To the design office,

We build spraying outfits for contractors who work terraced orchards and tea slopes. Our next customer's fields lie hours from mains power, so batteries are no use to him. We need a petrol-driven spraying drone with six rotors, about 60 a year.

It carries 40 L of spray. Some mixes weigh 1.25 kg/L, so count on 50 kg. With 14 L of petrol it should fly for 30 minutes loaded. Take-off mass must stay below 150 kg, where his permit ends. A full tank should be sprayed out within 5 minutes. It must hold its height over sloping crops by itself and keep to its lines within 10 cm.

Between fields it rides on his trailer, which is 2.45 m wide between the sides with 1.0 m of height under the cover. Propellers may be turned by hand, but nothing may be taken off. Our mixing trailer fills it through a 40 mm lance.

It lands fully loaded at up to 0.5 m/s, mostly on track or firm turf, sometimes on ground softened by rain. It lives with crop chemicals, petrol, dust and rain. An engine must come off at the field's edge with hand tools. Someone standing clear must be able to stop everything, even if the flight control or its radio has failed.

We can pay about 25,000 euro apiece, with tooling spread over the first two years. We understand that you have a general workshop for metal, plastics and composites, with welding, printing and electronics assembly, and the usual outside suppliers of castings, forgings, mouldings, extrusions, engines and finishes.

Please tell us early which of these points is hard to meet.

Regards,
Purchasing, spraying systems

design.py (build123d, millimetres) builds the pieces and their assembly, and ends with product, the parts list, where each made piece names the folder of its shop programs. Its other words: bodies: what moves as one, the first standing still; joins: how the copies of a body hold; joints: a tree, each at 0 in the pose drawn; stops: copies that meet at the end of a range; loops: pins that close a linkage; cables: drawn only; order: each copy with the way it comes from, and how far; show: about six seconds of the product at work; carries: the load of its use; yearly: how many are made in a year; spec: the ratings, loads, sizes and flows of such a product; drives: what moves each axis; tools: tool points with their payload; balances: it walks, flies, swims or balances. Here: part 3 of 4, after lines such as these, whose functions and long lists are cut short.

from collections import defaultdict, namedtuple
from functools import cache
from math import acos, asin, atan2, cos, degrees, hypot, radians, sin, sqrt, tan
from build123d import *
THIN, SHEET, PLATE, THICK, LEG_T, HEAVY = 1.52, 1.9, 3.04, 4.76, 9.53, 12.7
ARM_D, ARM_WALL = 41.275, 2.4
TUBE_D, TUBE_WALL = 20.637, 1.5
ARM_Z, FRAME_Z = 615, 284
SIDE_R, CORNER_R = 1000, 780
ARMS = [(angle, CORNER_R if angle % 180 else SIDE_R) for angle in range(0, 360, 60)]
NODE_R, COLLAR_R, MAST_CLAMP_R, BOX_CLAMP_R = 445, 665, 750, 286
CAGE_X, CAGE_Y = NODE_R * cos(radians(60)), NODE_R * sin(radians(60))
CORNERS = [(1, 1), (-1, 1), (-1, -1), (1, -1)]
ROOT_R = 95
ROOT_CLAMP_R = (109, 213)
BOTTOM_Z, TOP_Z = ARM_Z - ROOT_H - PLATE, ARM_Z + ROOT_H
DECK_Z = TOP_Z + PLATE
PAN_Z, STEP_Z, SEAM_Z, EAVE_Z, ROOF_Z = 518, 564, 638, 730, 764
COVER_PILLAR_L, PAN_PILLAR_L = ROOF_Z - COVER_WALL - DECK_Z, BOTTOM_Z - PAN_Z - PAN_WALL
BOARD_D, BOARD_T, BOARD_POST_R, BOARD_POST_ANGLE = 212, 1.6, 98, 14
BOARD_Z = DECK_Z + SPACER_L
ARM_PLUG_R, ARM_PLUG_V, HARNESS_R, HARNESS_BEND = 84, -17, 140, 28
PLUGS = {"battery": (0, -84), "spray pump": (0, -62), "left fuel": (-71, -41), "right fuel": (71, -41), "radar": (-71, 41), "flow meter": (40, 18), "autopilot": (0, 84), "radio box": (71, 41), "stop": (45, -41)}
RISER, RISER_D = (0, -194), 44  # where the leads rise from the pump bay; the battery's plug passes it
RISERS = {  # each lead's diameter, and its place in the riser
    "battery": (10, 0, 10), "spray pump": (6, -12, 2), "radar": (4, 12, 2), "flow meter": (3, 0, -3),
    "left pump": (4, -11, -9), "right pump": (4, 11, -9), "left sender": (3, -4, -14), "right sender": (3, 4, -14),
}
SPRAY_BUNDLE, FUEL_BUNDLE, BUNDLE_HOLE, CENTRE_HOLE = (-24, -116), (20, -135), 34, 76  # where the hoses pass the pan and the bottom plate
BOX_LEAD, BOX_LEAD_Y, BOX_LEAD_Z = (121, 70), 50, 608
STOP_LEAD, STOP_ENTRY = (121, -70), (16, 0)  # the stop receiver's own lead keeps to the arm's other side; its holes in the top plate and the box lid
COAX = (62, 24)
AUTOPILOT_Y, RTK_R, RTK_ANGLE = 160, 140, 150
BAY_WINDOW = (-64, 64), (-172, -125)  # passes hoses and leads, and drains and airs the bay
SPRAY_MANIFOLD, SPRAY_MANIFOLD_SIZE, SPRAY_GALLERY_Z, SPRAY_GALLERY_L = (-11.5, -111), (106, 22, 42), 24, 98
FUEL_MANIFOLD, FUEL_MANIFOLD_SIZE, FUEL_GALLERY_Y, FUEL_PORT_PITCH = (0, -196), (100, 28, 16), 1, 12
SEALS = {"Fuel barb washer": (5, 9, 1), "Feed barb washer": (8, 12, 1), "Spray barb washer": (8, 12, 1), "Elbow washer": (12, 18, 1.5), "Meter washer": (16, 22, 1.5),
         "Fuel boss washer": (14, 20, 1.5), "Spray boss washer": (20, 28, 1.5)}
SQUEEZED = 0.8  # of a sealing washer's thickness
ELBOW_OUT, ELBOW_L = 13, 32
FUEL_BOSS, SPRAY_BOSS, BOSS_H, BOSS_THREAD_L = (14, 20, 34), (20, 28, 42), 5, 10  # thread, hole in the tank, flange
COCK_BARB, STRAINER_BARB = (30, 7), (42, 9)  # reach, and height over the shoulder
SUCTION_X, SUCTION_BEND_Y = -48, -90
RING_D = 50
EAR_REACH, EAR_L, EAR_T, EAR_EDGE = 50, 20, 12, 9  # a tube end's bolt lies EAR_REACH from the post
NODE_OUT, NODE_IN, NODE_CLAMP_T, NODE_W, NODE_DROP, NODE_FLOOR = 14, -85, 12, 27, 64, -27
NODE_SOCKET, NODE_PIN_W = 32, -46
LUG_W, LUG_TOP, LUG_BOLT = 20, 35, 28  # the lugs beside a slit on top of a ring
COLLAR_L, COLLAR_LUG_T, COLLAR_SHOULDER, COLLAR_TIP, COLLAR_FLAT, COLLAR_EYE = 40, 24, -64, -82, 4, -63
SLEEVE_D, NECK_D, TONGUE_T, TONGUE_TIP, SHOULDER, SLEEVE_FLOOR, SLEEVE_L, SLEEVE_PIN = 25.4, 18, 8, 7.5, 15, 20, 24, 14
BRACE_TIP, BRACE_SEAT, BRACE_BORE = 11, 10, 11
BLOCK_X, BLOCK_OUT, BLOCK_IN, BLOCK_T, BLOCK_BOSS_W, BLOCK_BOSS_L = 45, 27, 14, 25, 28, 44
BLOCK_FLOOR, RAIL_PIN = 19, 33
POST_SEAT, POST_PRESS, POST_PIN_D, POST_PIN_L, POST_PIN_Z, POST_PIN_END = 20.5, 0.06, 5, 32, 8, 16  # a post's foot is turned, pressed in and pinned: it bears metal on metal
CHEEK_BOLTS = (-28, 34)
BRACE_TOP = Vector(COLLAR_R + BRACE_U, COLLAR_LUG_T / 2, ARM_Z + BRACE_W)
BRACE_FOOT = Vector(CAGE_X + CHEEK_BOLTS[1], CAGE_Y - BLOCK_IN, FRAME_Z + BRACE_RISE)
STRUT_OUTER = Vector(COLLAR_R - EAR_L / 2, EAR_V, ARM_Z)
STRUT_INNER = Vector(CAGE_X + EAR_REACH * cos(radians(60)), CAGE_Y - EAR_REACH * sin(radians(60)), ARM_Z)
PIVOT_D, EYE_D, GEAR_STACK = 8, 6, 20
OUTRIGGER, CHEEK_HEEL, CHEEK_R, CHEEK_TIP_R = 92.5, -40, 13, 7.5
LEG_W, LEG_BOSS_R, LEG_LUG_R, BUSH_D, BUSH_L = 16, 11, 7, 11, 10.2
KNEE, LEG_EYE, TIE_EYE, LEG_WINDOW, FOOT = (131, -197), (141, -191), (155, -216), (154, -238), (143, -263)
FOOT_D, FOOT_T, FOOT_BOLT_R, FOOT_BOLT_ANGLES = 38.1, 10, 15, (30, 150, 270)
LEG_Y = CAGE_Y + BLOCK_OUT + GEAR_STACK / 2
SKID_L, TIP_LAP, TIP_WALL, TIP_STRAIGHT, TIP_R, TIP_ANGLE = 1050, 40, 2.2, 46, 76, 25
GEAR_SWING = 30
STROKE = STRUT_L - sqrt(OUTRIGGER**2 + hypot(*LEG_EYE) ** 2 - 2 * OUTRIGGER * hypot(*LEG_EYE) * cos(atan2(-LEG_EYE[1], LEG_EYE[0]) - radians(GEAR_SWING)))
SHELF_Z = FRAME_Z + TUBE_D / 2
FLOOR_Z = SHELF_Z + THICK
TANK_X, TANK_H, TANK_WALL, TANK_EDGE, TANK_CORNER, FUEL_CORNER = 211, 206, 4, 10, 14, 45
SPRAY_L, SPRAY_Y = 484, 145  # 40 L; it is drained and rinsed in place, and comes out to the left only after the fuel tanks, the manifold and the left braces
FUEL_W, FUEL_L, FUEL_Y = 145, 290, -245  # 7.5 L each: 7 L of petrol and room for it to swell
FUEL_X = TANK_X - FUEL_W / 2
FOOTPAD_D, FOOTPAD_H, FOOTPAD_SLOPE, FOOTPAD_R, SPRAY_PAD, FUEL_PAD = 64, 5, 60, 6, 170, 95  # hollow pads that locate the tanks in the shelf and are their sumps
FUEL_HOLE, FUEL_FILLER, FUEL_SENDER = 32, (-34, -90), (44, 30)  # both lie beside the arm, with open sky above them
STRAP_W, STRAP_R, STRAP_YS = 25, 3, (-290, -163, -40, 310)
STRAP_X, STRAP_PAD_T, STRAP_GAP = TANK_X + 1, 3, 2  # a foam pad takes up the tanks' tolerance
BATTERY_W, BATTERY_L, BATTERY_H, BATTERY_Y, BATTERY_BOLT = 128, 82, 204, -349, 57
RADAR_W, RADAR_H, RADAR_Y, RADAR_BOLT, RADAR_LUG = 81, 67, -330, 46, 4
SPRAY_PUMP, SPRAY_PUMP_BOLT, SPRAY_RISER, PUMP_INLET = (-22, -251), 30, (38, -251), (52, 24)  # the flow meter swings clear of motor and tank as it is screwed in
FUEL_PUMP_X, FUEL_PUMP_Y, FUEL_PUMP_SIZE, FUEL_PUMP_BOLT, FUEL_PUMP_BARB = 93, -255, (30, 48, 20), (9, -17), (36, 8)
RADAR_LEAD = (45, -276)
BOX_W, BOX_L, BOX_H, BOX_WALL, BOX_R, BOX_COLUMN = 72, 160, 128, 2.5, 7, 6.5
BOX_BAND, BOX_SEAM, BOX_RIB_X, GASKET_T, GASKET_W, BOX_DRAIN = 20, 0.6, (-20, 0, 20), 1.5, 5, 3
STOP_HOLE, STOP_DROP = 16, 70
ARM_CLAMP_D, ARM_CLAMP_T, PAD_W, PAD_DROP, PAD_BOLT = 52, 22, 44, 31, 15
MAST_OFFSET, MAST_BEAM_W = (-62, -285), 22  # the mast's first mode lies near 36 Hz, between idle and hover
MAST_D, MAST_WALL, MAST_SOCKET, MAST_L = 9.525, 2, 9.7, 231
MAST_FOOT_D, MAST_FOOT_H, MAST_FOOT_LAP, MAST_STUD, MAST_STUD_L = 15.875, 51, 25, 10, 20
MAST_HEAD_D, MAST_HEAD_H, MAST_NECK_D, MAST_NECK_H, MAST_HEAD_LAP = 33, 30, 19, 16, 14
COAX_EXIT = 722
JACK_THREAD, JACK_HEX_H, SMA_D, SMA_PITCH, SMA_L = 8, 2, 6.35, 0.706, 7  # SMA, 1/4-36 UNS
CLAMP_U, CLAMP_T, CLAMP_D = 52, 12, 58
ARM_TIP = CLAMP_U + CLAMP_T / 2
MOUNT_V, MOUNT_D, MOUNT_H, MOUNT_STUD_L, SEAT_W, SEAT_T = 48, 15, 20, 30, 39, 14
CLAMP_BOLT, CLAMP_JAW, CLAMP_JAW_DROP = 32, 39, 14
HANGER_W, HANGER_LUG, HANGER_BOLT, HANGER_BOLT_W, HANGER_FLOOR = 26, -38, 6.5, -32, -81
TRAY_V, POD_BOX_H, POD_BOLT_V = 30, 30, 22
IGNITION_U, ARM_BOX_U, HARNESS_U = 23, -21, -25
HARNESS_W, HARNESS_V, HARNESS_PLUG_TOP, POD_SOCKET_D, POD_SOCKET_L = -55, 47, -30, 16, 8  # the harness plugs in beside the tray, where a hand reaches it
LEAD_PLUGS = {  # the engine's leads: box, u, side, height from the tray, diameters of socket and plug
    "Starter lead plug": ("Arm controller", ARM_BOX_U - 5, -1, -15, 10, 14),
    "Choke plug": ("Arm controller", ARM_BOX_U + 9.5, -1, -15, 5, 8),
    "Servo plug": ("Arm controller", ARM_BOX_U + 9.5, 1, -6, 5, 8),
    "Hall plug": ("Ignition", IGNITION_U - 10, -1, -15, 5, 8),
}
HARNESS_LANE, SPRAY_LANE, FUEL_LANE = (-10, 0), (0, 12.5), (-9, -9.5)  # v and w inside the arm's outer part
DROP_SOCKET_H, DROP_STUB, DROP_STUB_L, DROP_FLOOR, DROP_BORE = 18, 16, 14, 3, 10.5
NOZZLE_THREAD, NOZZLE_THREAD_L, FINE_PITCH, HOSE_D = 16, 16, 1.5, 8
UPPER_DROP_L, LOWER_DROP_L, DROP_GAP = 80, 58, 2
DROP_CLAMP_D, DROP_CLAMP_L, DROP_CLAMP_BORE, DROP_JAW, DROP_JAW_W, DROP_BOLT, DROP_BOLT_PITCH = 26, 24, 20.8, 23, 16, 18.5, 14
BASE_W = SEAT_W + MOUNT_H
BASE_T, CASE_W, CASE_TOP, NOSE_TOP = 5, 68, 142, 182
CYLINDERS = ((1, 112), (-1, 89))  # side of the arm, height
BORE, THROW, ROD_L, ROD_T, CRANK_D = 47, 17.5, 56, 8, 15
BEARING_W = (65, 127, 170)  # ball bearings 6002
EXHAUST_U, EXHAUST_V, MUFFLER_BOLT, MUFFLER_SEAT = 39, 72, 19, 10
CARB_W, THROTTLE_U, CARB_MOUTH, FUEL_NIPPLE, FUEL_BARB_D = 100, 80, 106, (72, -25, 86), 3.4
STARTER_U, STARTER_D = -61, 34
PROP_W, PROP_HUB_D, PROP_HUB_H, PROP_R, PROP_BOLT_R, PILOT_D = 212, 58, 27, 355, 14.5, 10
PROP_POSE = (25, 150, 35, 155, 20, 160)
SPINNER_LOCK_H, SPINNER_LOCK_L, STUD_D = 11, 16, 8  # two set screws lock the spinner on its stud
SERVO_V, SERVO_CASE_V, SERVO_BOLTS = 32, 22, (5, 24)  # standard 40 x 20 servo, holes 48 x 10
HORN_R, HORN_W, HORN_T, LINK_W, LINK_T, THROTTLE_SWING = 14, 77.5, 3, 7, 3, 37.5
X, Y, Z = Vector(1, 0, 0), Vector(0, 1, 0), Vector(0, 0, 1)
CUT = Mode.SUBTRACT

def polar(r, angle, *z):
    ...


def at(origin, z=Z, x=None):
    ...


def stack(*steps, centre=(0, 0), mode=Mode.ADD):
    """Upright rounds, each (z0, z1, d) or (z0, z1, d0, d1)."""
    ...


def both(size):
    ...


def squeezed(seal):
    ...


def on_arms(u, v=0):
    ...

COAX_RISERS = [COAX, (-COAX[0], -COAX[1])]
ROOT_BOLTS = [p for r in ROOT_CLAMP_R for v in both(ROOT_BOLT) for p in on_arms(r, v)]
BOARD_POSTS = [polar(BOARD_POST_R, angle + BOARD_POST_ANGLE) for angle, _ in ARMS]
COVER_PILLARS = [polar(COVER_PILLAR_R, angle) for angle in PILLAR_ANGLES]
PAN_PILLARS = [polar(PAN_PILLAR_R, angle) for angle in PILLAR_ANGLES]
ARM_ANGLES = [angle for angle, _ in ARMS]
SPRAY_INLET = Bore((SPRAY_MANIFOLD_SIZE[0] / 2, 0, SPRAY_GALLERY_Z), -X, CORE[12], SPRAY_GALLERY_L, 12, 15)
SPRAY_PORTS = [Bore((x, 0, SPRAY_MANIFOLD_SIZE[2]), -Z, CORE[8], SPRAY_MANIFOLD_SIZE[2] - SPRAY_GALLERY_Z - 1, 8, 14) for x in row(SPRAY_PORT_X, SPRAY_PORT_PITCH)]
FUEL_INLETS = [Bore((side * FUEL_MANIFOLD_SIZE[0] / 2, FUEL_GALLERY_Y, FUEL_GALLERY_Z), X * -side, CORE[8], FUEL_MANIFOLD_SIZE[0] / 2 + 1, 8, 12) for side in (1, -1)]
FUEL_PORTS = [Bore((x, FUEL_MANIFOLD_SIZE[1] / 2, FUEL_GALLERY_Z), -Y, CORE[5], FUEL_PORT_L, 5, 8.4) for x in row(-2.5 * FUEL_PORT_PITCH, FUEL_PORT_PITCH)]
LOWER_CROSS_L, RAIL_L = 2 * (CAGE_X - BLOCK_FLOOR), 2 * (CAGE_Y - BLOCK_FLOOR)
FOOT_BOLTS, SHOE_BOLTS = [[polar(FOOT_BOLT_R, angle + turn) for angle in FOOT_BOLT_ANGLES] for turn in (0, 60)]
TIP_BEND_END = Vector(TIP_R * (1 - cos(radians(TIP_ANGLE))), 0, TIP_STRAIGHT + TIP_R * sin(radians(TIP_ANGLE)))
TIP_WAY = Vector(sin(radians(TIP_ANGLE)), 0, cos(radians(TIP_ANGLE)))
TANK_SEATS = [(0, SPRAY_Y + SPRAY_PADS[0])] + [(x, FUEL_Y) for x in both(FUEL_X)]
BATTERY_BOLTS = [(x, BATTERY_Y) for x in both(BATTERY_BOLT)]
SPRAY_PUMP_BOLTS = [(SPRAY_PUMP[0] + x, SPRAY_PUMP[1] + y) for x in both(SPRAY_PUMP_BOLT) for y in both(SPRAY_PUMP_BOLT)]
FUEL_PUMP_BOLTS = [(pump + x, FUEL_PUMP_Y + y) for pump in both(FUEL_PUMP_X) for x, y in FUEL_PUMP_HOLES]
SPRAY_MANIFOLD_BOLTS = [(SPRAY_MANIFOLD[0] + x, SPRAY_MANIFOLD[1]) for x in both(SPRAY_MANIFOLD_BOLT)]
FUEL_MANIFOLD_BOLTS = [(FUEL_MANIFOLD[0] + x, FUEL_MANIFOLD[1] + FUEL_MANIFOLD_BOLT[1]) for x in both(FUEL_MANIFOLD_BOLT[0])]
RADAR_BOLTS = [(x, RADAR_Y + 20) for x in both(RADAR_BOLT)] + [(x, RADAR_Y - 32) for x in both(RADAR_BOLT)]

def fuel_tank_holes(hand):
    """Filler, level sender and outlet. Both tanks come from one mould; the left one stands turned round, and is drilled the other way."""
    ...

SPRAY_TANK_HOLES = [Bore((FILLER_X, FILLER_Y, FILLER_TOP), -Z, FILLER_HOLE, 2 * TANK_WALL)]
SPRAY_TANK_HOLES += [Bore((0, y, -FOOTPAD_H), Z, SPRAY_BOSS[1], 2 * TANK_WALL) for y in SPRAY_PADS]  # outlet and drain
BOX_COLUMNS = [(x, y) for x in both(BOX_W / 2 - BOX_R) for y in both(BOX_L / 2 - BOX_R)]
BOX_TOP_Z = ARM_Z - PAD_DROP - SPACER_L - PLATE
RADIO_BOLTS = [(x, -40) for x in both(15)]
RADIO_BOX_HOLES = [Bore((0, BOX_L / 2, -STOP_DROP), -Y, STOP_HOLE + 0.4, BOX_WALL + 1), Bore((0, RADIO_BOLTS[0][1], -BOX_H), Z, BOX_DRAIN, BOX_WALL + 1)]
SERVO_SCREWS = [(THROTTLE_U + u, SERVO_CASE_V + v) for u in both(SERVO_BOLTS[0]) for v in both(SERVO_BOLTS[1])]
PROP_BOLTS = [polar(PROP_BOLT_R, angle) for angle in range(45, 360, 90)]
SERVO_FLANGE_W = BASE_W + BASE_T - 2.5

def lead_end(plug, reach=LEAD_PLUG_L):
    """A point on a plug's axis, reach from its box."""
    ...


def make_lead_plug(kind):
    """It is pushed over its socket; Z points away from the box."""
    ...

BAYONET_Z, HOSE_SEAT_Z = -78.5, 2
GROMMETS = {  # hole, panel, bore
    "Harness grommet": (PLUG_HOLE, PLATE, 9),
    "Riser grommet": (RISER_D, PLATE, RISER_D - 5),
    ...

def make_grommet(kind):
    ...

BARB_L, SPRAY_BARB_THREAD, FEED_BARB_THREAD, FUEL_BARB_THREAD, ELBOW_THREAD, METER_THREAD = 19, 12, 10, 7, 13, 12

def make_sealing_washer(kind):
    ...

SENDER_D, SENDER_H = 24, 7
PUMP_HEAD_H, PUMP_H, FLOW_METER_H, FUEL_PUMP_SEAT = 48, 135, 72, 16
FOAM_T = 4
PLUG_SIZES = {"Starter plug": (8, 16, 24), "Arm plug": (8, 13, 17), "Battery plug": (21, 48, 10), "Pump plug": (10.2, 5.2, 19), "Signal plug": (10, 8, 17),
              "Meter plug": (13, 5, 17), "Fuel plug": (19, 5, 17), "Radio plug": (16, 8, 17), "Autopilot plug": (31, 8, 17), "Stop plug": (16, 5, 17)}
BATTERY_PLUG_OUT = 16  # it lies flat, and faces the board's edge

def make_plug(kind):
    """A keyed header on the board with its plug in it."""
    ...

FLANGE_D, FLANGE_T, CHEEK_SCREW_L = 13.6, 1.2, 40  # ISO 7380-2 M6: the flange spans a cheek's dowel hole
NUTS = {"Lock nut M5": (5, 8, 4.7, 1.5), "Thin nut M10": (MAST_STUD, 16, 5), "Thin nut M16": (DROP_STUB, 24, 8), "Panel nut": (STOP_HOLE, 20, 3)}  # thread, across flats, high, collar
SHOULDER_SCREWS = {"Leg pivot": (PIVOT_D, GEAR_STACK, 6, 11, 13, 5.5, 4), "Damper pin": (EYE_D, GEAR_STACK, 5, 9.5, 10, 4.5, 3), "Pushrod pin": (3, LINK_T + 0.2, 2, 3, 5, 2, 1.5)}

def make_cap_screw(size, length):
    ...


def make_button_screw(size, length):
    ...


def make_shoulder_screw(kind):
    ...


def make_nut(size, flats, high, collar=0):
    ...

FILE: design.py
def make_insert():
    with BuildPart() as insert:
        stack((-6, 0, 5))
        stack((-6, 0, 4), mode=CUT)
    return insert.part


# ================================================================ where each copy lies, and how it gets there
PLACES, BODIES, SCREWS = defaultdict(list), defaultdict(list, frame=[]), {}
JOINS, JOINTS, LOOPS, STOPS, DRIVES, CABLES, GROUPS = [], [], [], [], [], [], []
HERE = Location()


def copy(piece, place, body=None):
    PLACES[piece].append(place)
    name = f"{piece}-{len(PLACES[piece])}"
    if body:
        BODIES[body].append(name)
    return name


def point(frame, *xyz):
    return (frame * Pos(*xyz)).position


def way(frame, direction):
    return point(frame, *direction) - frame.position


def listed(vector):
    return [round(c, 4) for c in Vector(vector)]


def put(steps, names, direction, travel):
    steps.append({"put": [names] if isinstance(names, str) else names, "from": listed(direction), "travel": travel})


def fit(steps, piece, places, direction=None, travel=40, body=None):
    """Places copies of a piece in one step; they come along direction, or else along their own Z."""
    several = places if isinstance(places, list) else [places]
    names = [copy(piece, place, body) for place in several]
    put(steps, names, way(several[0], Z) if direction is None else direction, travel)
    return names if several is places else names[0]


def screw(steps, kind, size, length, frame, seats, outward=Z, body=None, approach=None):
    """Screws go in along their axis; approach is a move before that, from outside to the hole."""
    piece = f"{kind} screw M{size}x{length}"
    SCREWS[piece] = (kind, size, length)
    names = fit(steps, piece, [frame * at(p, outward) for p in seats], travel=length + 3, body=body)
    if approach:
        steps[-1] = {"put": names, "path": [listed(way(frame, outward) * (length + approach[0])), listed(way(frame, approach[1]))]}
    return names


def group(steps, name, members, direction, travel):
    GROUPS.append({"group": name, "steps": members})
    put(steps, "@" + name, direction, travel)


def join(a, b, how):
    JOINS.append([a, b, how])


def hinge(name, on, moves, where, axis, **more):
    JOINTS.append({"name": name, "type": "hinge", "on": on, "moves": moves, "at": listed(where), "axis": listed(axis), **more})


def loop(a, b, where, axis):
    LOOPS.append({"between": [a, b], "at": listed(where), "axis": listed(axis)})


def cable(d, frame, *points, finish="black rubber"):
    """A lead or hose along straight runs, each corner bent at three diameters or a little more."""
    p, through = [point(frame, *q) for q in points], []
    runs = [(b - a).normalized() for a, b in zip(p, p[1:])]
    marks = [(p[0], runs[0])]
    for corner, before, after in zip(p[1:], runs, runs[1:]):
        reach = 3.1 * d * tan(acos(before.dot(after)) / 2)
        marks += [(corner - before * reach, before), (corner + after * reach, after)]
    for spot, heading in marks + [(p[-1], runs[-1])]:
        if not through or (spot - Vector(through[-1][1])).length > 1.5:
            through.append(["frame", listed(spot), listed(heading)])
    CABLES.append({"d": d, "finish": finish, "through": through})


def on_arm(angle, r):
    """u, v, w on an arm, r from the centre."""
    return Rot(0, 0, angle) * Pos(r, 0, ARM_Z)


RING = at((0, 0, 0), X, Y)  # turns a piece that sits on an arm into u, v, w


def spring_pin(steps, holder, centre, along):
    name = fit(steps, "Spring pin", at(centre - along * 12, along), along, 30)
    join(name, holder, "press")


def seal_in(steps, fitting, washer, seats, travel=20):
    """Screws fittings into their seats, each on a sealing washer."""
    for face in seats:
        fit(steps, washer, face, travel=15)
        fit(steps, fitting, face * Pos(0, 0, squeezed(washer)), travel=travel)


def mouths(frame, holes, x=None):
    return [frame * at(hole.at, -Vector(hole.along), x) for hole in holes]


def tie_rod(steps, tube, end, a, b, across, direction, travel):
    """A tube with a bonded and pinned end at a and at b."""
    along, members = (b - a).normalized(), []
    pipe = fit(members, tube, at(a + along * SLEEVE_FLOOR, along, across))
    for spot, inward in ((a, along), (b, -along)):
        sleeve = fit(members, end, at(spot, inward, across), -inward)
        join(sleeve, pipe, "glue")
        spring_pin(members, sleeve, spot + inward * (SLEEVE_FLOOR + SLEEVE_PIN), across)
    group(steps, pipe.lower(), members, direction, travel)


def level_tie(steps, tube, a, b):
    tie_rod(steps, tube, "Tube end", a, b, Z.cross(b - a).normalized(), Z, 60)
    screw(steps, "Button", 6, 20, HERE, [p + Z * TONGUE_T / 2 for p in (a, b)])


def build_lower_frame(steps):
    rails, posts = {}, {}
    for sy in (-1, 1):
        end, blocks = [], {}
        cross = fit(end, "Lower cross tube", at((-LOWER_CROSS_L / 2, sy * CAGE_Y, FRAME_Z), X, Y * sy))
        for sx in (-1, 1):
            centre = Vector(sx * CAGE_X, sy * CAGE_Y, FRAME_Z)
            blocks[sx] = fit(end, "Lower corner", at(centre, Z * (sx * sy), X * sx), X * sx)
            posts[sx, sy] = fit(end, "Right hand post" if sx == sy else "Left hand post", at(centre - Z * BLOCK_T / 2, Z, X * sy))
            join(cross, blocks[sx], "glue")
            join(posts[sx, sy], blocks[sx], "press")
            join(fit(end, "Post pin", at(centre + Vector(0, -sy * POST_PIN_END, POST_PIN_Z), Y * sy), travel=50), blocks[sx], "press")
            join(fit(end, "Post plug", at(centre - Z * BLOCK_T / 2, -Z), travel=15), posts[sx, sy], "press")
        group(steps, "rear frame" if sy > 0 else "front frame", end, Y * sy, 60)
        for sx in (-1, 1):
            if sy < 0:
                rails[sx] = fit(steps, "Rail", at((sx * CAGE_X, -RAIL_L / 2, FRAME_Z), Y, Z))
            join(rails[sx], blocks[sx], "glue")
            spring_pin(steps, blocks[sx], Vector(sx * CAGE_X, sy * (CAGE_Y - RAIL_PIN), FRAME_Z), Z)
    fit(steps, "Shelf", Pos(0, 0, SHELF_Z), travel=320)
    fit(steps, "Radar grommet", Pos(*RADAR_LEAD, SHELF_Z), travel=12)
    return posts


def build_gear(steps, sx):
    side = "right" if sx > 0 else "left"
    gear, legs = f"{side} gear", {}
    hinge(gear, "frame", gear, (sx * CAGE_X, 0, FRAME_Z), Y * -sx, range=[0, GEAR_SWING], holds_by="load")  # the landing load folds it, the struts' air pushes it back
    for sy in (-1, 1):
        frame, out = at((sx * CAGE_X, sy * LEG_Y, FRAME_Z), Y * -sx, X * sx), Y * sy  # x outward, y up, z across the leg
        fore, name = -sx * sy, f"{side} {'rear' if sy > 0 else 'front'} damper"
        face = lambda x, y, depth: (x, y, fore * depth)
        fit(steps, "Cheek", frame * Pos(0, 0, -fore * (GEAR_STACK - THICK) / 2 - THICK / 2), out)
        fit(steps, "Cheek spacer", [frame * at(face(x, 0, -GEAR_STACK / 2), Z * fore) for x in CHEEK_BOLTS], out)
        members = []
        legs[sy] = fit(members, "Leg", frame * Pos(0, 0, -LEG_T / 2), body=gear), frame, fore
        join(fit(members, "Leg bush", frame * Pos(0, 0, -BUSH_L / 2), body=gear), legs[sy][0], "press")
        fit(members, "Skid shoe", frame * Pos(*FOOT, -fore * (LEG_T + FOOT_T) / 2 - FOOT_T / 2), -out, body=gear)
        screw(members, "Cap", 3, 16, frame * Pos(*FOOT, -fore * (LEG_T / 2 + FOOT_T)), SHOE_BOLTS, Z * -fore, gear)
        group(steps, legs[sy][0].lower(), members, out, 40)
        top, eye = point(frame, OUTRIGGER, 0, 0), point(frame, *LEG_EYE, 0)
        up = (top - eye).normalized()
        rod = copy("Damper rod", at(top, -up, Y.cross(up)), name + " rod")
        damper = copy("Damper", at(eye, up, Y.cross(up)), name)
        put(steps, [damper, rod], X * sx, 60)
        fit(steps, "Cheek", frame * Pos(0, 0, fore * (GEAR_STACK - THICK) / 2 - THICK / 2), out)
        fit(steps, "Flanged button screw", [frame * at(face(x, 0, GEAR_STACK / 2), Z * fore) for x in CHEEK_BOLTS], travel=CHEEK_SCREW_L + 3)
        fit(steps, "Leg pivot", frame * at(face(0, 0, GEAR_STACK / 2), Z * fore))
        for spot, body in (((OUTRIGGER, 0), None), (LEG_EYE, name)):
            fit(steps, "Damper pin", frame * at(face(*spot, GEAR_STACK / 2), Z * fore), body=body)
            fit(steps, "Lock nut M5", frame * at(face(*spot, -GEAR_STACK / 2), Z * -fore), travel=14, body=body)
        hinge(name + " eye", "frame", name + " rod", top, Y)
        JOINTS.append({"name": name, "type": "slide", "on": name + " rod", "moves": name, "at": listed(eye), "axis": listed(up), "range": [0, round(STROKE, 2)], "holds_by": [damper, rod]})
        STOPS.extend({"joint": name, "at": end, "between": [damper, rod]} for end in (0, round(STROKE, 2)))
        loop(name, gear, eye, Y)
    foot = Vector(sx * (CAGE_X + FOOT[0]), 0, FRAME_Z + FOOT[1])
    skid = fit(steps, "Skid", at(foot - Y * SKID_L / 2, Y), travel=SKID_L, body=gear)
    for sy, (_, frame, fore) in legs.items():
        collar = fit(steps, "Skid collar", frame * Pos(*FOOT, fore * (LEG_T + FOOT_T) / 2 - FOOT_T / 2), Y * sy, 130, gear)
        screw(steps, "Cap", 3, 16, frame * Pos(*FOOT, fore * (LEG_T / 2 + FOOT_T)), FOOT_BOLTS, Z * fore, gear)
        place = at(foot + Y * sy * (SKID_L / 2 - TIP_LAP), Y * sy, Z)
        tip = fit(steps, "Skid tip", place, travel=60, body=gear)
        plug = fit(steps, "Tip plug", place * at(TIP_BEND_END + TIP_WAY * TIP_STRAIGHT, TIP_WAY), body=gear)
        JOINS.extend([[collar, skid, "glue"], [tip, skid, "glue"], [plug, tip, "press"]])


def build_tank(steps, piece, kind, place, holes):
    """The filler neck and two threaded bosses are spin-welded in; gives the bosses' seats."""
    members, faces = [], mouths(place, holes, X)
    tank = fit(members, piece, place)
    for fitting, face in zip(("filler", "outlet", "outlet"), faces):
        join(fit(members, f"{kind} {fitting}", face), tank, "weld")
    group(steps, tank.lower(), members, Z, 320)
    return [face * Pos(0, 0, BOSS_H) for face in faces[1:]]


def facing_down(seat, toward):
    return at(seat.position, -Z, toward)


SPRAY_BLOCK, FUEL_BLOCK = Pos(*SPRAY_MANIFOLD, FLOOR_Z), Pos(*FUEL_MANIFOLD, SHELF_Z - FUEL_MANIFOLD_SIZE[2])
SUCTION_WAY = (Vector(SUCTION_X, SUCTION_BEND_Y) - Vector(TANK_SEATS[0])).normalized()


def build_manifolds(steps):
    spray, fuel = [], []
    fit(spray, "Spray manifold", SPRAY_BLOCK)
    seal_in(spray, "Spray barb", "Spray barb washer", mouths(SPRAY_BLOCK, SPRAY_PORTS, Y))
    seal_in(spray, "Elbow", "Elbow washer", mouths(SPRAY_BLOCK, [SPRAY_INLET], Z))
    group(steps, "spray distributor", spray, Z, 220)
    screw(steps, "Button", 4, 16, Pos(0, 0, SHELF_Z), SPRAY_MANIFOLD_BOLTS, -Z)
    fit(fuel, "Fuel manifold", FUEL_BLOCK)
    seal_in(fuel, "Feed barb", "Feed barb washer", mouths(FUEL_BLOCK, FUEL_INLETS))
    seal_in(fuel, "Fuel barb", "Fuel barb washer", mouths(FUEL_BLOCK, FUEL_PORTS))
    group(steps, "fuel distributor", fuel, -Z, 40)
    screw(steps, "Button", 4, 20, Pos(0, 0, FUEL_BLOCK.position.Z), FUEL_MANIFOLD_BOLTS, -Z)


def build_shelf_load(steps):
    floor, under = Pos(0, 0, FLOOR_Z), Pos(0, 0, SHELF_Z)
    fit(steps, "Spray pump", floor * Pos(*SPRAY_PUMP), travel=220)
    screw(steps, "Button", 4, 12, under, SPRAY_PUMP_BOLTS, -Z)
    seal_in(steps, "Flow meter", "Meter washer", [floor * Pos(*SPRAY_RISER, PUMP_HEAD_H)])
    build_manifolds(steps)
    outlet, drain = build_tank(steps, "Spray tank", "Spray", floor * Pos(0, SPRAY_Y), SPRAY_TANK_HOLES)
    seal_in(steps, "Suction strainer", "Spray boss washer", [facing_down(outlet, SUCTION_WAY)])
    seal_in(steps, "Drain plug", "Spray boss washer", [drain])
    for side, piece in ((1, "Fuel tank"), (-1, "Left fuel tank")):
        sender, outlet = build_tank(steps, piece, "Fuel", floor * at((side * FUEL_X, FUEL_Y, 0), Z, X * side), fuel_tank_holes(side))
        seal_in(steps, "Level sender", "Fuel boss washer", [sender], 220)
        seal_in(steps, "Fuel cock", "Fuel boss washer", [facing_down(outlet, -Y)], 50)
    fit(steps, "Fuel pump", [under * Pos(x, FUEL_PUMP_Y) for x in both(FUEL_PUMP_X)], -Z)
    screw(steps, "Button", 4, 20, under * Pos(0, 0, -FUEL_PUMP_SEAT), FUEL_PUMP_BOLTS, -Z)
    fit(steps, "Radar", under * Pos(0, RADAR_Y), -Z)
    screw(steps, "Button", 4, 8, under * Pos(0, 0, -RADAR_LUG), RADAR_BOLTS, -Z)
    for y in STRAP_YS:
        members = []
        strap = fit(members, "Tank strap", floor * Pos(0, y))
        join(fit(members, "Strap pad", floor * Pos(0, y, TANK_H + STRAP_GAP), -Z, 220), strap, "glue")
        group(steps, strap.lower(), members, Z, 220)
    bolts = [(x, y) for x in both(CAGE_X) for y in STRAP_YS]
    screw(steps, "Button", 5, 35, Pos(0, 0, FRAME_Z - TUBE_D / 2), bolts, -Z)
    fit(steps, "Lock nut M5", [floor * Pos(*p, SHEET) for p in bolts], travel=14)


def build_hub(steps):
    """Plates, clamps and pan, round the roots of the six arms."""
    under = Pos(0, 0, BOTTOM_Z)
    fit(steps, "Bottom plate", under)
    fit(steps, "Riser grommet", under * Pos(*RISER), travel=12)
    fit(steps, "Centre grommet", under, travel=12)
    fit(steps, "Pan pillar", [under * Pos(*p, -PAN_PILLAR_L) for p in PAN_PILLARS], -Z)
    screw(steps, "Button", 4, 12, under * Pos(0, 0, PLATE), PAN_PILLARS)
    clamps = [on_arm(angle, r) * RING for angle, _ in ARMS for r in ROOT_CLAMP_R]
    lower = fit(steps, "Lower root clamp", [place * Rot(0, 0, 180) for place in clamps], Z)
    screw(steps, "Button", 5, 12, under, ROOT_BOLTS, -Z)
    arms = {angle: fit(steps, "Side arm" if reach == SIDE_R else "Corner arm", on_arm(angle, ROOT_R) * RING, Z, 60) for angle, reach in ARMS}
    fit(steps, "Arm grommet", [on_arm(angle, HARNESS_R) for angle in ARM_ANGLES], travel=15)
    upper = fit(steps, "Upper root clamp", clamps, Z)
    for k, pair in enumerate(zip(lower, upper)):
        JOINS.extend([half, arms[ARMS[k // 2][0]], "clamp"] for half in pair)
    deck = []
    plate = fit(deck, "Top plate", Pos(0, 0, TOP_Z))
    join(fit(deck, "Deck seal", Pos(0, 0, DECK_Z)), plate, "glue")
    join(fit(deck, "Riser seal", Pos(*RISER, TOP_Z), travel=12), plate, "press")
    for grommet, places in (("Harness grommet", on_arms(HARNESS_R)), ("Lead grommet", [BOX_LEAD]), ("Stop grommet", [STOP_LEAD]), ("Deck grommet", COAX_RISERS)):
        fit(deck, grommet, [Pos(*p, TOP_Z) for p in places], travel=12)
    fit(deck, "Cover pillar", [Pos(*p, DECK_Z) for p in COVER_PILLARS])
    screw(deck, "Button", 4, 12, Pos(0, 0, TOP_Z), COVER_PILLARS, -Z)
    fit(deck, "Board pillar", [Pos(*p, DECK_Z) for p in BOARD_POSTS])
    screw(deck, "Button", 4, 10, Pos(0, 0, TOP_Z), BOARD_POSTS, -Z)
    group(steps, "deck", deck, Z, 40)
    screw(steps, "Button", 5, 12, Pos(0, 0, DECK_Z), on_arms(ROOT_CLAMP_R[0]))
    screw(steps, "Cap", 5, 40, Pos(0, 0, DECK_Z), ROOT_BOLTS)  # an arm is freed from above, with only the top cover off
    pan = []
    fit(pan, "Hub pan", HERE)
    for grommet, places in (("Pan grommet", [RISER]), ("Bundle grommet", [SPRAY_BUNDLE, FUEL_BUNDLE])):
        fit(pan, grommet, [Pos(*p, PAN_Z) for p in places], travel=12)
    group(steps, "pan", pan, -Z, 130)
    screw(steps, "Button", 4, 12, Pos(0, 0, PAN_Z), PAN_PILLARS, -Z)
    return arms


def slit_clamp(steps, piece, place, arm, travel, screw_z=0):
    clamp = fit(steps, piece, place, travel=travel)
    screw(steps, "Cap", 4, 20, place, [(LUG_W / 2, LUG_BOLT + 1, screw_z)], X)
    join(clamp, arm, "clamp")
    return clamp


def build_upper_frame(steps):
    arms, nodes = build_hub(steps), {}
    for angle, reach in ARMS:
        if reach == CORNER_R:
            nodes[angle] = slit_clamp(steps, "Corner node", on_arm(angle, NODE_R) * RING, arms[angle], 500, NODE_IN + NODE_CLAMP_T / 2)
            continue
        if angle == 0:
            slit_clamp(steps, "Arm clamp", on_arm(angle, BOX_CLAMP_R) * RING, arms[angle], 800)
        collar = on_arm(angle, COLLAR_R) * RING
        join(fit(steps, "Brace collar", collar, travel=430), arms[angle], "glue")
        screw(steps, "Button", 4, 6, collar, [(-RING_D / 2, 0, COLLAR_L / 4)], -X)
        mast = on_arm(angle, MAST_CLAMP_R) * RING
        slit_clamp(steps, "Arm clamp", mast, arms[angle], 340)
        screw(steps, "Button", 4, 8, mast, [(ARM_CLAMP_D / 2, 0, 0)], X)
    for sy in (-1, 1):
        level_tie(steps, "Upper cross tube", *[Vector(x, sy * CAGE_Y, ARM_Z) for x in both(CAGE_X - EAR_REACH)])
    for sx, sy in CORNERS:
        level_tie(steps, "Strut", *[Vector(sx * p.X, sy * p.Y, p.Z) for p in (STRUT_OUTER, STRUT_INNER)])
    return arms, nodes


def build_braces(steps):
    for sx, sy in CORNERS:
        top, foot = [Vector(sx * p.X, sy * p.Y, p.Z) for p in (BRACE_TOP, BRACE_FOOT)]
        across = (Y * sy).cross(foot - top).normalized()
        tie_rod(steps, "Brace", "Brace end", top, foot, across, across * (1 if across.Z < 0 else -1), 60)
        for spot, outward in ((top, Y * sy), (foot, Y * -sy)):
            screw(steps, "Cap", 6, 20, HERE, [spot + outward * BRACE_SEAT], outward, approach=(40, -Z * 120))

def build_mast(steps, sx):
    under = Pos(sx * MAST_CLAMP_R, 0, ARM_Z - PAD_DROP - HEAVY)
    fit(steps, "Mast beam", under if sx > 0 else under * at((0, 0, HEAVY), -Z, -X), -Z)
    screw(steps, "Button", 4, 20, under, [(0, y) for y in both(PAD_BOLT)], -Z)
    fit(steps, "Coax grommet", at((sx * COAX_EXIT, sx * (ARM_D / 2 - ARM_WALL), ARM_Z), Y * sx), travel=12)  # in the arm's side, where lift hardly strains the wall
    base = under * Pos(sx * MAST_OFFSET[0], MAST_OFFSET[1], HEAVY)
    low = MAST_FOOT_H - MAST_FOOT_LAP
    head = low + MAST_L - MAST_HEAD_LAP
    names = [fit(steps, piece, base * Pos(0, 0, z)) for piece, z in (("Mast foot", 0), ("Mast", low), ("Mast head", head), ("Antenna jack", head + MAST_HEAD_H), ("Antenna", head + MAST_HEAD_H))]
    fit(steps, "Thin nut M10", base * at((0, 0, -HEAVY), -Z), travel=14)
    JOINS.extend([[names[0], names[1], "glue"], [names[1], names[2], "glue"]])
    x, y, z = base.position
    receiver, dip, deck = polar(RTK_R - 23, RTK_ANGLE + sx * 6), z - MAST_STUD_L - 11, DECK_Z + 10
    inside = [(COAX_EXIT, 34, 0), (COAX_EXIT, 6, 0), (COAX_EXIT - 40, 8, -11), (ROOT_R - 5, 8, -11), (*COAX, -11), (*COAX, deck - ARM_Z)]
    cable(3, HERE, (x, y, z + head + MAST_HEAD_H - JACK_THREAD), (x, y, dip), (sx * COAX_EXIT, sx * 34, dip), *[(sx * u, sx * v, ARM_Z + w) for u, v, w in inside], (*receiver, deck))


BOX_BODY = Pos(BOX_CLAMP_R, 0, BOX_TOP_Z - SQUEEZED * GASKET_T)
KILL_Y = 25


def build_radio_box(steps):
    lid, members = Pos(BOX_CLAMP_R, 0, BOX_TOP_Z), []
    fit(steps, "Spacer", [lid * Pos(0, y, PLATE) for y in both(PAD_BOLT)], -Z)
    fit(steps, "Box lid", lid, -Z)
    fit(steps, "Lead grommet", lid * Pos(0, BOX_LEAD_Y), travel=12)
    fit(steps, "Stop grommet", lid * Pos(*STOP_ENTRY), travel=12)
    screw(steps, "Cap", 4, 30, lid, [(0, y) for y in both(PAD_BOLT)], -Z)
    fit(steps, "Radio", lid * Pos(0, RADIO_BOLTS[0][1]), -Z)
    screw(steps, "Button", 4, 10, lid * Pos(0, 0, PLATE), RADIO_BOLTS)
    box = fit(members, "Radio box", BOX_BODY)
    for insert in fit(members, "Insert", [BOX_BODY * Pos(*p) for p in BOX_COLUMNS]):
        join(insert, box, "press")  # melted in with a hot tip
    floor = BOX_BODY * Pos(0, KILL_Y, BOX_WALL - BOX_H) * Rot(0, 0, 90)
    foam = fit(members, "Foam pad", floor, travel=140)
    JOINS.extend([[foam, box, "glue"], [fit(members, "Kill receiver", floor * Pos(0, 0, FOAM_T), travel=140), foam, "glue"]])
    wall = BOX_BODY * at(RADIO_BOX_HOLES[0].at, Y)
    fit(members, "Stop button", wall)
    fit(members, "Panel nut", wall * at((0, 0, -BOX_WALL), -Z), travel=36)
    fit(members, "Box gasket", BOX_BODY)
    group(steps, "radio box", members, -Z, 100)
    screw(steps, "Button", 4, 10, lid * Pos(0, 0, PLATE), BOX_COLUMNS)


def build_electronics(steps):
    deck, top = Pos(0, 0, DECK_Z), Pos(0, 0, BOARD_Z + BOARD_T)
    for piece, place in (("Autopilot", deck * Pos(0, AUTOPILOT_Y)), ("RTK receiver", deck * Pos(*polar(RTK_R, RTK_ANGLE)) * Rot(0, 0, RTK_ANGLE - 90))):
        foam = fit(steps, "Foam pad", place)
        JOINS.extend([[foam, "Top plate-1", "glue"], [fit(steps, piece, place * Pos(0, 0, FOAM_T)), foam, "glue"]])
    members = []
    board = fit(members, "Power board", Pos(0, 0, BOARD_Z))
    plugs = [plug for piece, v in (("Starter plug", 0), ("Arm plug", ARM_PLUG_V)) for plug in fit(members, piece, [top * Rot(0, 0, angle) * Pos(ARM_PLUG_R, v) for angle in ARM_ANGLES])]
    plugs += [fit(members, PLUG_KIND[lead], top * Pos(*p)) for lead, p in PLUGS.items()]
    JOINS.extend([plug, board, "solder"] for plug in plugs)
    group(steps, "power board", members, Z, 120)
    screw(steps, "Button", 4, 8, top, BOARD_POSTS)


# No plug fits a socket of another kind. The two fuel plugs are alike: each carries one tank's pump and sender, so a swap does no harm.
PLUG_KIND = {"battery": "Battery plug", "spray pump": "Pump plug", "left fuel": "Fuel plug", "right fuel": "Fuel plug", "radar": "Signal plug", "flow meter": "Meter plug", "autopilot": "Autopilot plug", "radio box": "Radio plug", "stop": "Stop plug"}


def build_engine(steps, n, pod, blade_angle):
    """The engine as it is bought; blade_angle is measured from the arm."""
    rotor, crank = f"rotor {n}", pod * Rot(0, 0, blade_angle)
    case, shaft = copy("Crankcase", pod), copy("Crankshaft", crank, rotor)
    unit = [case, shaft, copy("Starter gear", crank, rotor), copy("Reed block", pod), copy("Carburettor", pod), copy("Starter", pod * Pos(STARTER_U, 0))]
    unit += [copy("Throttle", pod * Pos(THROTTLE_U, 0), f"throttle {n}"), *[copy("Main bearing", pod * Pos(0, 0, w)) for w in BEARING_W]]
    hinge(rotor, "frame", rotor, point(pod, 0, 0, BEARING_W[1]), Z * (1 if n % 2 else -1))
    DRIVES.append({"joint": rotor, "by": [case, shaft], "rated": 10, "peak": 11, "speed": 40800})
    pin = Vector(polar(THROW, blade_angle + 90))
    reach, barrels = pin.Y + sqrt(ROD_L**2 - pin.X**2), []
    for (side, w), label in zip(CYLINDERS, ("upper", "lower")):
        barrel, rod, piston = pod * at((0, 0, w), Y * side, X), f"{label} rod {n}", f"{label} piston {n}"
        big, small = Vector(side * pin.X, side * pin.Y, w), Vector(0, side * reach, w)
        unit += [copy("Cylinder", barrel), copy("Spark plug", barrel), copy("Piston", barrel * Pos(0, 0, reach), piston)]
        unit.append(copy("Connecting rod", pod * at(big, Z, (small - big).cross(Z)), rod))
        hinge(rod, rotor, rod, point(pod, *big), Z)
        JOINTS.append({"name": piston, "type": "slide", "on": "frame", "moves": piston, "at": listed(point(pod, *small)), "axis": listed(way(pod, Y * side)),
                       "range": [round(ROD_L + end - reach, 2) for end in both(THROW)]})
        loop(rod, piston, point(pod, *small), Z)
        barrels.append(pod * Pos(EXHAUST_U, side * EXHAUST_V, w))
    put(steps, unit, Z, 60)
    return crank, barrels


def build_throttle_drive(steps, n, pod):
    horn_body, rod, throttle, members = f"servo {n}", f"pushrod {n}", f"throttle {n}", []
    fit(members, "Servo plate", pod * Pos(0, 0, BASE_W + BASE_T))
    servo = [copy("Servo case", pod), copy("Servo horn", pod * Pos(THROTTLE_U, SERVO_V), horn_body)]
    put(members, servo, way(pod, X), 40)
    screw(members, "Button", 3, 6, pod * Pos(0, 0, SERVO_FLANGE_W), SERVO_SCREWS, -Z)
    group(steps, f"servo unit {n}", members, way(pod, X), 80)
    tip = THROTTLE_U + HORN_R
    fit(steps, "Pushrod", pod * Pos(tip, 0, HORN_W - LINK_T - 0.1), way(pod, X), body=rod)
    for v, body in ((0, throttle), (SERVO_V, horn_body)):
        fit(steps, "Pushrod pin", pod * at((tip, v, HORN_W - LINK_T - 0.2), -Z), travel=10, body=body)
    hinge(horn_body, "frame", horn_body, point(pod, THROTTLE_U, SERVO_V, HORN_W), Z, range=list(both(THROTTLE_SWING)))
    hinge(throttle, "frame", throttle, point(pod, THROTTLE_U, 0, CARB_W), Z)
    hinge(rod, horn_body, rod, point(pod, tip, SERVO_V, HORN_W - LINK_T / 2), Z)
    loop(rod, throttle, point(pod, tip, 0, HORN_W - LINK_T / 2), Z)
    DRIVES.append({"joint": horn_body, "by": servo, "rated": 1, "peak": 2, "speed": 600})


NOZZLE_W = HANGER_FLOOR - THICK - DROP_FLOOR - UPPER_DROP_L - DROP_GAP - LOWER_DROP_L


def build_drop(steps, n, pod):
    tray, boxes, hanger = pod * Pos(0, 0, HANGER_LUG - THIN), [], []
    fit(boxes, "Tray", tray)
    fit(boxes, "Hose grommet", tray, travel=12)
    for piece, u in (("Ignition", IGNITION_U), ("Arm controller", ARM_BOX_U)):
        fit(boxes, piece, tray * Pos(u, 0), -Z)
        screw(boxes, "Button", 3, 8, tray * Pos(u, 0, THIN), [(0, v) for v in both(POD_BOLT_V)])
    group(steps, f"tray {n}", boxes, -Z, 40)
    screw(steps, "Button", 4, 10, tray, [(u, 0) for u in both(CLAMP_U)], -Z)
    fit(hanger, "Hanger", pod)
    socket = fit(hanger, "Drop socket", pod * Pos(0, 0, HANGER_FLOOR - THICK), -Z)
    fit(hanger, "Thin nut M16", pod * Pos(0, 0, HANGER_FLOOR))
    fit(hanger, "Hose bush", pod * Pos(0, 0, HANGER_FLOOR - THICK - DROP_FLOOR), travel=30)
    joint = NOZZLE_W + LOWER_DROP_L + DROP_GAP / 2
    upper = fit(hanger, "Upper drop tube", pod * Pos(0, 0, joint + DROP_GAP / 2), -Z)
    collar = pod * at((0, 0, joint), Z, -Y)
    clamp = fit(hanger, "Drop clamp", collar, -Z)
    lower = fit(hanger, "Lower drop tube", pod * Pos(0, 0, NOZZLE_W), -Z)
    screw(hanger, "Cap", 3, 16, collar, [(DROP_JAW_W / 2, DROP_BOLT, z) for z in both(DROP_BOLT_PITCH / 2)], X)
    nozzle = [copy(piece, pod * Pos(0, 0, NOZZLE_W)) for piece in ("Nozzle body", "Nozzle cap")]
    put(hanger, nozzle, -Z, 40)
    JOINS.extend([[upper, socket, "glue"], [clamp, upper, "clamp"], [clamp, lower, "clamp"]])
    group(steps, f"drop {n}", hanger, -Z, 70)
    for side in (1, -1):
        screw(steps, "Button", 4, 12, pod, [(side * (ARM_TIP + THICK), v, HANGER_BOLT_W) for v in both(HANGER_BOLT)], X * side, approach=(5, Y * 100))


def build_arm_tip(steps, n, angle, reach, arm):
    pod = on_arm(angle, reach)
    for u in both(CLAMP_U):
        ring = pod * Pos(u, 0) * RING
        join(fit(steps, "Engine clamp", ring, travel=140), arm, "clamp")
        screw(steps, "Button", 4, 10, ring, [(-CLAMP_D / 2, 0, 0)], -X)
        screw(steps, "Cap", 5, 25, ring, [(CLAMP_BOLT, -CLAMP_JAW_DROP, 0)], -Y)
    for direction in (Y, -Z):
        fit(steps, "Arm grommet", pod * at((HARNESS_U if direction == Y else 0, 0, 0), direction, X), travel=15)
    join(fit(steps, "Arm end plug", pod * Pos(ARM_TIP, 0) * RING, travel=20), arm, "press")
    build_drop(steps, n, pod)
    fit(steps, "Harness plug", pod * at((HARNESS_U, TRAY_V, HARNESS_W), Y, Z), travel=20)
    mounts = [pod * Pos(u, v, SEAT_W) for u in both(CLAMP_U) for v in both(MOUNT_V)]
    fit(steps, "Rubber mount", mounts)
    fit(steps, "Lock nut M5", [mount * at((0, 0, -SEAT_T), -Z) for mount in mounts], travel=20)
    crank, exhausts = build_engine(steps, n, pod, PROP_POSE[n - 1] - angle)
    build_throttle_drive(steps, n, pod)
    for u, length, under_head in ((-CLAMP_U, 12, BASE_T), (CLAMP_U, 16, BASE_T + PLATE)):
        screw(steps, "Cap", 5, length, pod, [(u, v, BASE_W + under_head) for v in both(MOUNT_V)])
    for plug, (box, _, side, *_) in LEAD_PLUGS.items():
        join(fit(steps, plug, pod * at(lead_end(plug, 0), Y * side), travel=20), f"{box}-{n}", "press")
    for flange in exhausts:
        fit(steps, "Muffler", flange, way(pod, X), 80)
        screw(steps, "Cap", 5, 20, flange, [(MUFFLER_SEAT, 0, w) for w in both(MUFFLER_BOLT)], X)
    rotor, washer = f"rotor {n}", crank * Pos(0, 0, PROP_W + PROP_HUB_H)
    fit(steps, "Anticlockwise propeller" if n % 2 else "Clockwise propeller", crank * Pos(0, 0, PROP_W), travel=60, body=rotor)
    fit(steps, "Prop washer", washer, body=rotor)
    screw(steps, "Cap", 5, 40, washer * Pos(0, 0, PLATE), PROP_BOLTS, body=rotor)
    spinner = washer * Pos(0, 0, PLATE) * Rot(0, 0, 90 - PROP_POSE[n - 1])
    fit(steps, "Spinner", spinner, body=rotor)
    for y in (1, -1):
        fit(steps, "Set screw", spinner * at((0, y * (STUD_D / 2 + SPINNER_LOCK_L), SPINNER_LOCK_H), Y * y), travel=25, body=rotor)


def barb_tips(frame, holes, washer):
    return [point(mouth, 0, 0, squeezed(washer) + BARB_L) for mouth in mouths(frame, holes)]


SPRAY_TIPS, FUEL_TIPS, FEED_TIPS = barb_tips(SPRAY_BLOCK, SPRAY_PORTS, "Spray barb washer"), barb_tips(FUEL_BLOCK, FUEL_PORTS, "Fuel barb washer"), barb_tips(FUEL_BLOCK, FUEL_INLETS, "Feed barb washer")
ELBOW_TIP = point(SPRAY_BLOCK, SPRAY_INLET.at[0] + squeezed("Elbow washer") + ELBOW_OUT, 0, SPRAY_GALLERY_Z + ELBOW_L)
PORT_OF = (5, 4, 1, 0, 2, 3)  # the manifolds' port for each arm, from the left
HOSE_RISE_U, FUEL_RISE_Y = 25, -145


def hose_to_arm(root, start, bundle, level, v):
    """From the pump bay through the pan, along its floor and up the middle of the hub; in the arm's own coordinates."""
    path = [(start.X, start.Y, FLOOR_Z + 90), (*bundle, PAN_Z - 35), (*bundle, level)]
    return [tuple(point(root.inverse(), *p)) for p in path] + [(HOSE_RISE_U, v, level - ARM_Z)]


def wire_arm(angle, reach):
    """Harness, fuel line and spray hose run inside the arm, each in one length."""
    root, pod, port = on_arm(angle, 0), on_arm(angle, reach), PORT_OF[ARM_ANGLES.index(angle)]
    board, box, twist = BOARD_Z + BOARD_T - ARM_Z, HANGER_LUG - THIN - POD_BOX_H / 2, (230, 400)
    plug, local = board + PLUG_SIZES["Starter plug"][2], lambda p: tuple(point(root.inverse(), *p))
    arch, tip = plug + HARNESS_BEND + 2, reach + HARNESS_U
    cable(9, root, (ARM_PLUG_R, 0, plug), (ARM_PLUG_R, 0, arch), (HARNESS_R, 0, arch), (HARNESS_R, 0, -8), (twist[0], 0, -8), (twist[1], *HARNESS_LANE), (tip, *HARNESS_LANE),
          (tip, HARNESS_V, HARNESS_LANE[1]), (tip, HARNESS_V, HARNESS_PLUG_TOP))
    cable(4, root, (ARM_PLUG_R, ARM_PLUG_V, board + PLUG_SIZES["Arm plug"][2]), (ARM_PLUG_R, ARM_PLUG_V, arch), ((ARM_PLUG_R + HARNESS_R) / 2, 0, arch))  # the harness's second tail
    start, bundle = SPRAY_TIPS[port], Vector(SPRAY_BUNDLE) + Vector(polar(10, angle))
    cable(HOSE_D, root, local(start), *hose_to_arm(root, start, tuple(bundle)[:2], PAN_Z + 32, 10.5), (HOSE_RISE_U, 10.5, 0), (twist[0], 10.5, 0), (twist[1], *SPRAY_LANE),
          (reach, *SPRAY_LANE), (reach, 0, NOZZLE_W + HOSE_SEAT_Z), finish="black plastic")
    start, bundle, (u, v, w) = FUEL_TIPS[port], Vector(FUEL_BUNDLE) + Vector(polar(7, angle)), FUEL_NIPPLE
    bend = Vector(start.X, FUEL_RISE_Y, start.Z)
    cable(5, root, local(start), local(bend), *hose_to_arm(root, bend, tuple(bundle)[:2], PAN_Z + 52, FUEL_LANE[0]), (HOSE_RISE_U, *FUEL_LANE), (reach + u, *FUEL_LANE), (reach + u, v, 45), (reach + u, v, w))
    for side, high in CYLINDERS:
        cable(4, pod, (IGNITION_U, side * TRAY_V, box), (IGNITION_U, side * 48, box), (IGNITION_U, side * 48, high - 44), (0, side * 124, high - 44), (0, side * 124, high - 2.5))
    cable(3, pod, (ARM_BOX_U + 14, -15, box), (IGNITION_U - 16, -15, box))
    cable(2.5, pod, lead_end("Servo plug"), lead_end("Servo plug", 22), (ARM_BOX_U + 9.5, 52, -25), (THROTTLE_U, SERVO_CASE_V, -25), (THROTTLE_U, SERVO_CASE_V, SERVO_FLANGE_W - 27))
    cable(5, pod, lead_end("Starter lead plug"), lead_end("Starter lead plug", 32), (ARM_BOX_U - 5, -62, -12), (-72, -42, -12), (-72, -36, 100), (STARTER_U - 5, -16, 100))
    cable(2, pod, lead_end("Hall plug"), lead_end("Hall plug", 22), (IGNITION_U - 10, -38, 28), (-41, -40, 28), (-41, -40, 150), (-38, 0, NOSE_TOP - 8), (-27, 0, NOSE_TOP - 8))
    choke = CARB_W + 31
    cable(2, pod, lead_end("Choke plug"), lead_end("Choke plug", 22), (ARM_BOX_U + 9.5, -44, 24), (-41, -44, 24), (-41, -44, 146), (45, -36, 146), (THROTTLE_U, -28, choke), (THROTTLE_U, -15, choke))


def wire_hub():
    """Leads between the pump bay, the hub and the radio box"""
    top, under, (_, window_y) = BOARD_Z + BOARD_T, SHELF_Z - FUEL_PUMP_SIZE[2] + 3, BAY_WINDOW
    rise = {lead: (RISER[0] + x, RISER[1] + y) for lead, (_, x, y) in RISERS.items()}
    x, y = PLUGS["battery"]
    _, length, height = PLUG_SIZES["Battery plug"]
    mouth = y - BATTERY_PLUG_OUT - length / 2
    cable(RISERS["battery"][0], HERE, (0, BATTERY_Y + BATTERY_L / 2 + 12, FLOOR_Z + 170), (*rise["battery"], FLOOR_Z + 170), (*rise["battery"], DECK_Z + 35), (x, mouth - 8, top + height / 2), (x, mouth, top + height / 2))
    meter = FLOOR_Z + PUMP_HEAD_H + 27
    bay = {  # each lead's plug, and its way to the foot of the riser
        "spray pump": ("spray pump", [(*SPRAY_PUMP, FLOOR_Z + PUMP_H), (*SPRAY_PUMP, FLOOR_Z + 156), (*rise["spray pump"], FLOOR_Z + 156)]),
        "radar": ("radar", [(RADAR_LEAD[0] - 12, RADAR_Y + RADAR_W / 2, SHELF_Z - 16), (*RADAR_LEAD, SHELF_Z - 16), (*RADAR_LEAD, FLOOR_Z + 185), (20, -240, FLOOR_Z + 185), (*rise["radar"], FLOOR_Z + 185)]),
        "flow meter": ("flow meter", [(SPRAY_RISER[0], SPRAY_RISER[1] + 24, meter), (SPRAY_RISER[0], rise["flow meter"][1], meter), (*rise["flow meter"], meter)]),
    }
    for sx, side in ((-1, "left"), (1, "right")):
        x, y, head = sx * (FUEL_X + FUEL_SENDER[0]), FUEL_Y + FUEL_SENDER[1], FLOOR_Z + TANK_H + BOSS_H + 4
        bay[side + " pump"] = (side + " fuel", [(sx * (FUEL_PUMP_X - FUEL_PUMP_SIZE[0] / 2), FUEL_PUMP_Y, under), (sx * 60, FUEL_PUMP_Y, under), (sx * 60, sum(window_y) / 2, under),
                                                (sx * 60, sum(window_y) / 2, FLOOR_Z + 100), (*rise[side + " pump"], FLOOR_Z + 120)])
        bay[side + " sender"] = (side + " fuel", [(x - sx * SENDER_D / sqrt(3), y, head), (x - sx * 40, y, head - 5), (sx * 55, y, head - 5), (sx * 30, y, head - 25), (*rise[side + " sender"], head - 25)])
    for k, (lead, (plug, start)) in enumerate(bay.items()):
        x, y = PLUGS[plug]
        x += {"pump": -4, "sender": 4}[lead.split()[1]] if "fuel" in plug else 0
        cable(RISERS[lead][0], HERE, *start, (*rise[lead], top + 66 - k % 2 * 6), (x, y, top + 66 - k % 2 * 6), (x, y, top + PLUG_SIZES[PLUG_KIND[plug]][2]))
    signal, case = top + PLUG_SIZES["Autopilot plug"][2], DECK_Z + FOAM_T
    cable(6, HERE, (*PLUGS["autopilot"], signal), (*PLUGS["autopilot"], signal + 22), (0, AUTOPILOT_Y, signal + 22), (0, AUTOPILOT_Y, case + 26))
    cable(3, HERE, (*polar(RTK_R, RTK_ANGLE), case + 18), (*polar(RTK_R, RTK_ANGLE), top + 75), (-25, AUTOPILOT_Y, top + 75), (-25, AUTOPILOT_Y, case + 26))
    y, radio = BOX_LEAD_Y, RADIO_BOLTS[0][1] + 18
    cable(5, HERE, (*PLUGS["radio box"], signal), (*PLUGS["radio box"], signal + 20), (*BOX_LEAD, signal + 20), (*BOX_LEAD, BOX_LEAD_Z), (190, y, BOX_LEAD_Z), (BOX_CLAMP_R, y, BOX_LEAD_Z),
          (BOX_CLAMP_R, y, BOX_TOP_Z - 32), (BOX_CLAMP_R, radio, BOX_TOP_Z - 32))
    receiver = BOX_WALL - BOX_H + FOAM_T + 18
    cable(3, BOX_BODY, (0, BOX_L / 2 - 34, -STOP_DROP), (0, KILL_Y, -STOP_DROP), (0, KILL_Y, receiver))  # the button's wires join the stop lead at the receiver
    entry, low = BOX_CLAMP_R + STOP_ENTRY[0], BOX_TOP_Z + 17  # the stop lead passes between the arm and the box lid
    cable(3, HERE, (*PLUGS["stop"], signal), (*PLUGS["stop"], signal + 20), (*STOP_LEAD, signal + 20), (*STOP_LEAD, BOX_LEAD_Z), (190, -y, BOX_LEAD_Z), (entry, -y, BOX_LEAD_Z),
          (entry, -y, low), (entry, STOP_ENTRY[1], low), (entry, STOP_ENTRY[1], BOX_BODY.position.Z + receiver))


def pipe_bay():
    """Hoses from the tanks' sumps through the pumps to the manifolds"""
    sump = FLOOR_Z - FOOTPAD_H - BOSS_H
    low, high = sump - squeezed("Spray boss washer") - STRAINER_BARB[1], FLOOR_Z + PUMP_INLET[1]
    start = Vector(*TANK_SEATS[0], low) + SUCTION_WAY * STRAINER_BARB[0]
    cable(16, HERE, tuple(start), (SUCTION_X, SUCTION_BEND_Y, low), (SUCTION_X, -130, low), (SUCTION_X, -168, high), (SUCTION_X, SPRAY_PUMP[1] + PUMP_INLET[0], high), finish="black plastic")
    meter = FLOOR_Z + PUMP_HEAD_H + squeezed("Meter washer") + FLOW_METER_H
    cable(14, HERE, (*SPRAY_RISER, meter), (*SPRAY_RISER, meter + 46), (ELBOW_TIP.X, ELBOW_TIP.Y, meter + 46), tuple(ELBOW_TIP), finish="black plastic")
    cock, (reach, drop) = sump - squeezed("Fuel boss washer") - COCK_BARB[1], FUEL_PUMP_BARB
    for sx, feed in zip((1, -1), FEED_TIPS):
        tank, pump, z, turn = sx * FUEL_X, sx * FUEL_PUMP_X, SHELF_Z - drop, FUEL_PUMP_Y - reach - 24
        cable(7, HERE, (tank, FUEL_Y - COCK_BARB[0], cock), (tank, turn, cock), (pump, turn, z), (pump, FUEL_PUMP_Y - reach, z))
        cable(7, HERE, (pump, FUEL_PUMP_Y + reach, z), (pump, feed.Y, feed.Z), tuple(feed))


def build_aircraft():
    steps, upper = [], []
    posts = build_lower_frame(steps)
    for sx in (1, -1):
        build_gear(steps, sx)
    build_shelf_load(steps)
    arms, nodes = build_upper_frame(upper)
    group(steps, "upper frame", upper, Z, 150)
    for (angle, node), corner in zip(nodes.items(), CORNERS):
        frame = on_arm(angle, NODE_R)
        join(posts[corner], node, "glue")
        spring_pin(steps, node, point(frame, 0, 0, NODE_PIN_W), way(frame, Y))
    build_braces(steps)
    build_radio_box(steps)
    for sx in (1, -1):
        build_mast(steps, sx)
    for n, (angle, reach) in enumerate(ARMS, 1):
        build_arm_tip(steps, n, angle, reach, arms[angle])
        wire_arm(angle, reach)
    build_electronics(steps)
    wire_hub()
    pipe_bay()
    fit(steps, "Top cover", HERE, travel=140)
    screw(steps, "Button", 4, 12, Pos(0, 0, ROOF_Z), COVER_PILLARS)
    fit(steps, "Battery", Pos(0, BATTERY_Y, FLOOR_Z), -Y, 200)  # it slides in from the front, under the strap
    screw(steps, "Button", 5, 12, Pos(0, 0, SHELF_Z), BATTERY_BOLTS, -Z)
    return GROUPS + steps


ORDER = build_aircraft()


def shape_of(piece):
    if piece in SCREWS:
        kind, size, length = SCREWS[piece]
        return (make_cap_screw if kind == "Cap" else make_button_screw)(size, length)
    if piece in SHOULDER_SCREWS:
        return make_shoulder_screw(piece)
    if piece in SEALS:
        return make_sealing_washer(piece)
    if piece in LEAD_PLUGS:
        return make_lead_plug(piece)
    if piece in GROMMETS:
        return make_grommet(piece)
    if piece in NUTS:
        return make_nut(*NUTS[piece])
    return make_plug(piece) if piece in PLUG_SIZES else globals()["make_" + piece.lower().replace(" ", "_")]()


def copies(piece):
    shape = shape_of(piece)
    return [place * shape for place in PLACES[piece]]


if __name__ == "__main__":
    assembly = Compound(children=[
        *copies("Lower cross tube"),  # Lower cross tube
        *copies("Lower corner"),  # Lower corner
        *copies("Right hand post"),  # Right hand post
        *copies("Post pin"),  # Post pin
        *copies("Post plug"),  # Post plug
        *copies("Left hand post"),  # Left hand post
        *copies("Rail"),  # Rail
        *copies("Spring pin"),  # Spring pin
        *copies("Shelf"),  # Shelf
        *copies("Radar grommet"),  # Radar grommet
        *copies("Cheek"),  # Cheek
        *copies("Cheek spacer"),  # Cheek spacer
        *copies("Leg"),  # Leg
        *copies("Leg bush"),  # Leg bush
        *copies("Skid shoe"),  # Skid shoe
        *copies("Cap screw M3x16"),  # Cap screw M3x16
        *copies("Damper rod"),  # Damper rod
        *copies("Damper"),  # Damper
        *copies("Flanged button screw"),  # Flanged button screw
        *copies("Leg pivot"),  # Leg pivot
        *copies("Damper pin"),  # Damper pin
        *copies("Lock nut M5"),  # Lock nut M5
        *copies("Skid"),  # Skid
        *copies("Skid collar"),  # Skid collar
        *copies("Skid tip"),  # Skid tip
        *copies("Tip plug"),  # Tip plug
        *copies("Spray pump"),  # Spray pump
        *copies("Button screw M4x12"),  # Button screw M4x12
        *copies("Meter washer"),  # Meter washer
        *copies("Flow meter"),  # Flow meter
        *copies("Spray manifold"),  # Spray manifold
        *copies("Spray barb washer"),  # Spray barb washer
        *copies("Spray barb"),  # Spray barb
        *copies("Elbow washer"),  # Elbow washer
        *copies("Elbow"),  # Elbow
        *copies("Button screw M4x16"),  # Button screw M4x16
        *copies("Fuel manifold"),  # Fuel manifold
        *copies("Feed barb washer"),  # Feed barb washer
        *copies("Feed barb"),  # Feed barb
        *copies("Fuel barb washer"),  # Fuel barb washer
        *copies("Fuel barb"),  # Fuel barb
        *copies("Button screw M4x20"),  # Button screw M4x20
        *copies("Spray tank"),  # Spray tank
        *copies("Spray filler"),  # Spray filler
        *copies("Spray outlet"),  # Spray outlet
        *copies("Spray boss washer"),  # Spray boss washer
        *copies("Suction strainer"),  # Suction strainer
        *copies("Drain plug"),  # Drain plug
        *copies("Fuel tank"),  # Fuel tank
        *copies("Fuel filler"),  # Fuel filler
        *copies("Fuel outlet"),  # Fuel outlet
        *copies("Fuel boss washer"),  # Fuel boss washer
        *copies("Level sender"),  # Level sender
        *copies("Fuel cock"),  # Fuel cock
        *copies("Left fuel tank"),  # Left fuel tank
        *copies("Fuel pump"),  # Fuel pump
        *copies("Radar"),  # Radar
        *copies("Button screw M4x8"),  # Button screw M4x8
        *copies("Tank strap"),  # Tank strap
        *copies("Strap pad"),  # Strap pad
        *copies("Button screw M5x35"),  # Button screw M5x35
        *copies("Bottom plate"),  # Bottom plate
        *copies("Riser grommet"),  # Riser grommet
        *copies("Centre grommet"),  # Centre grommet
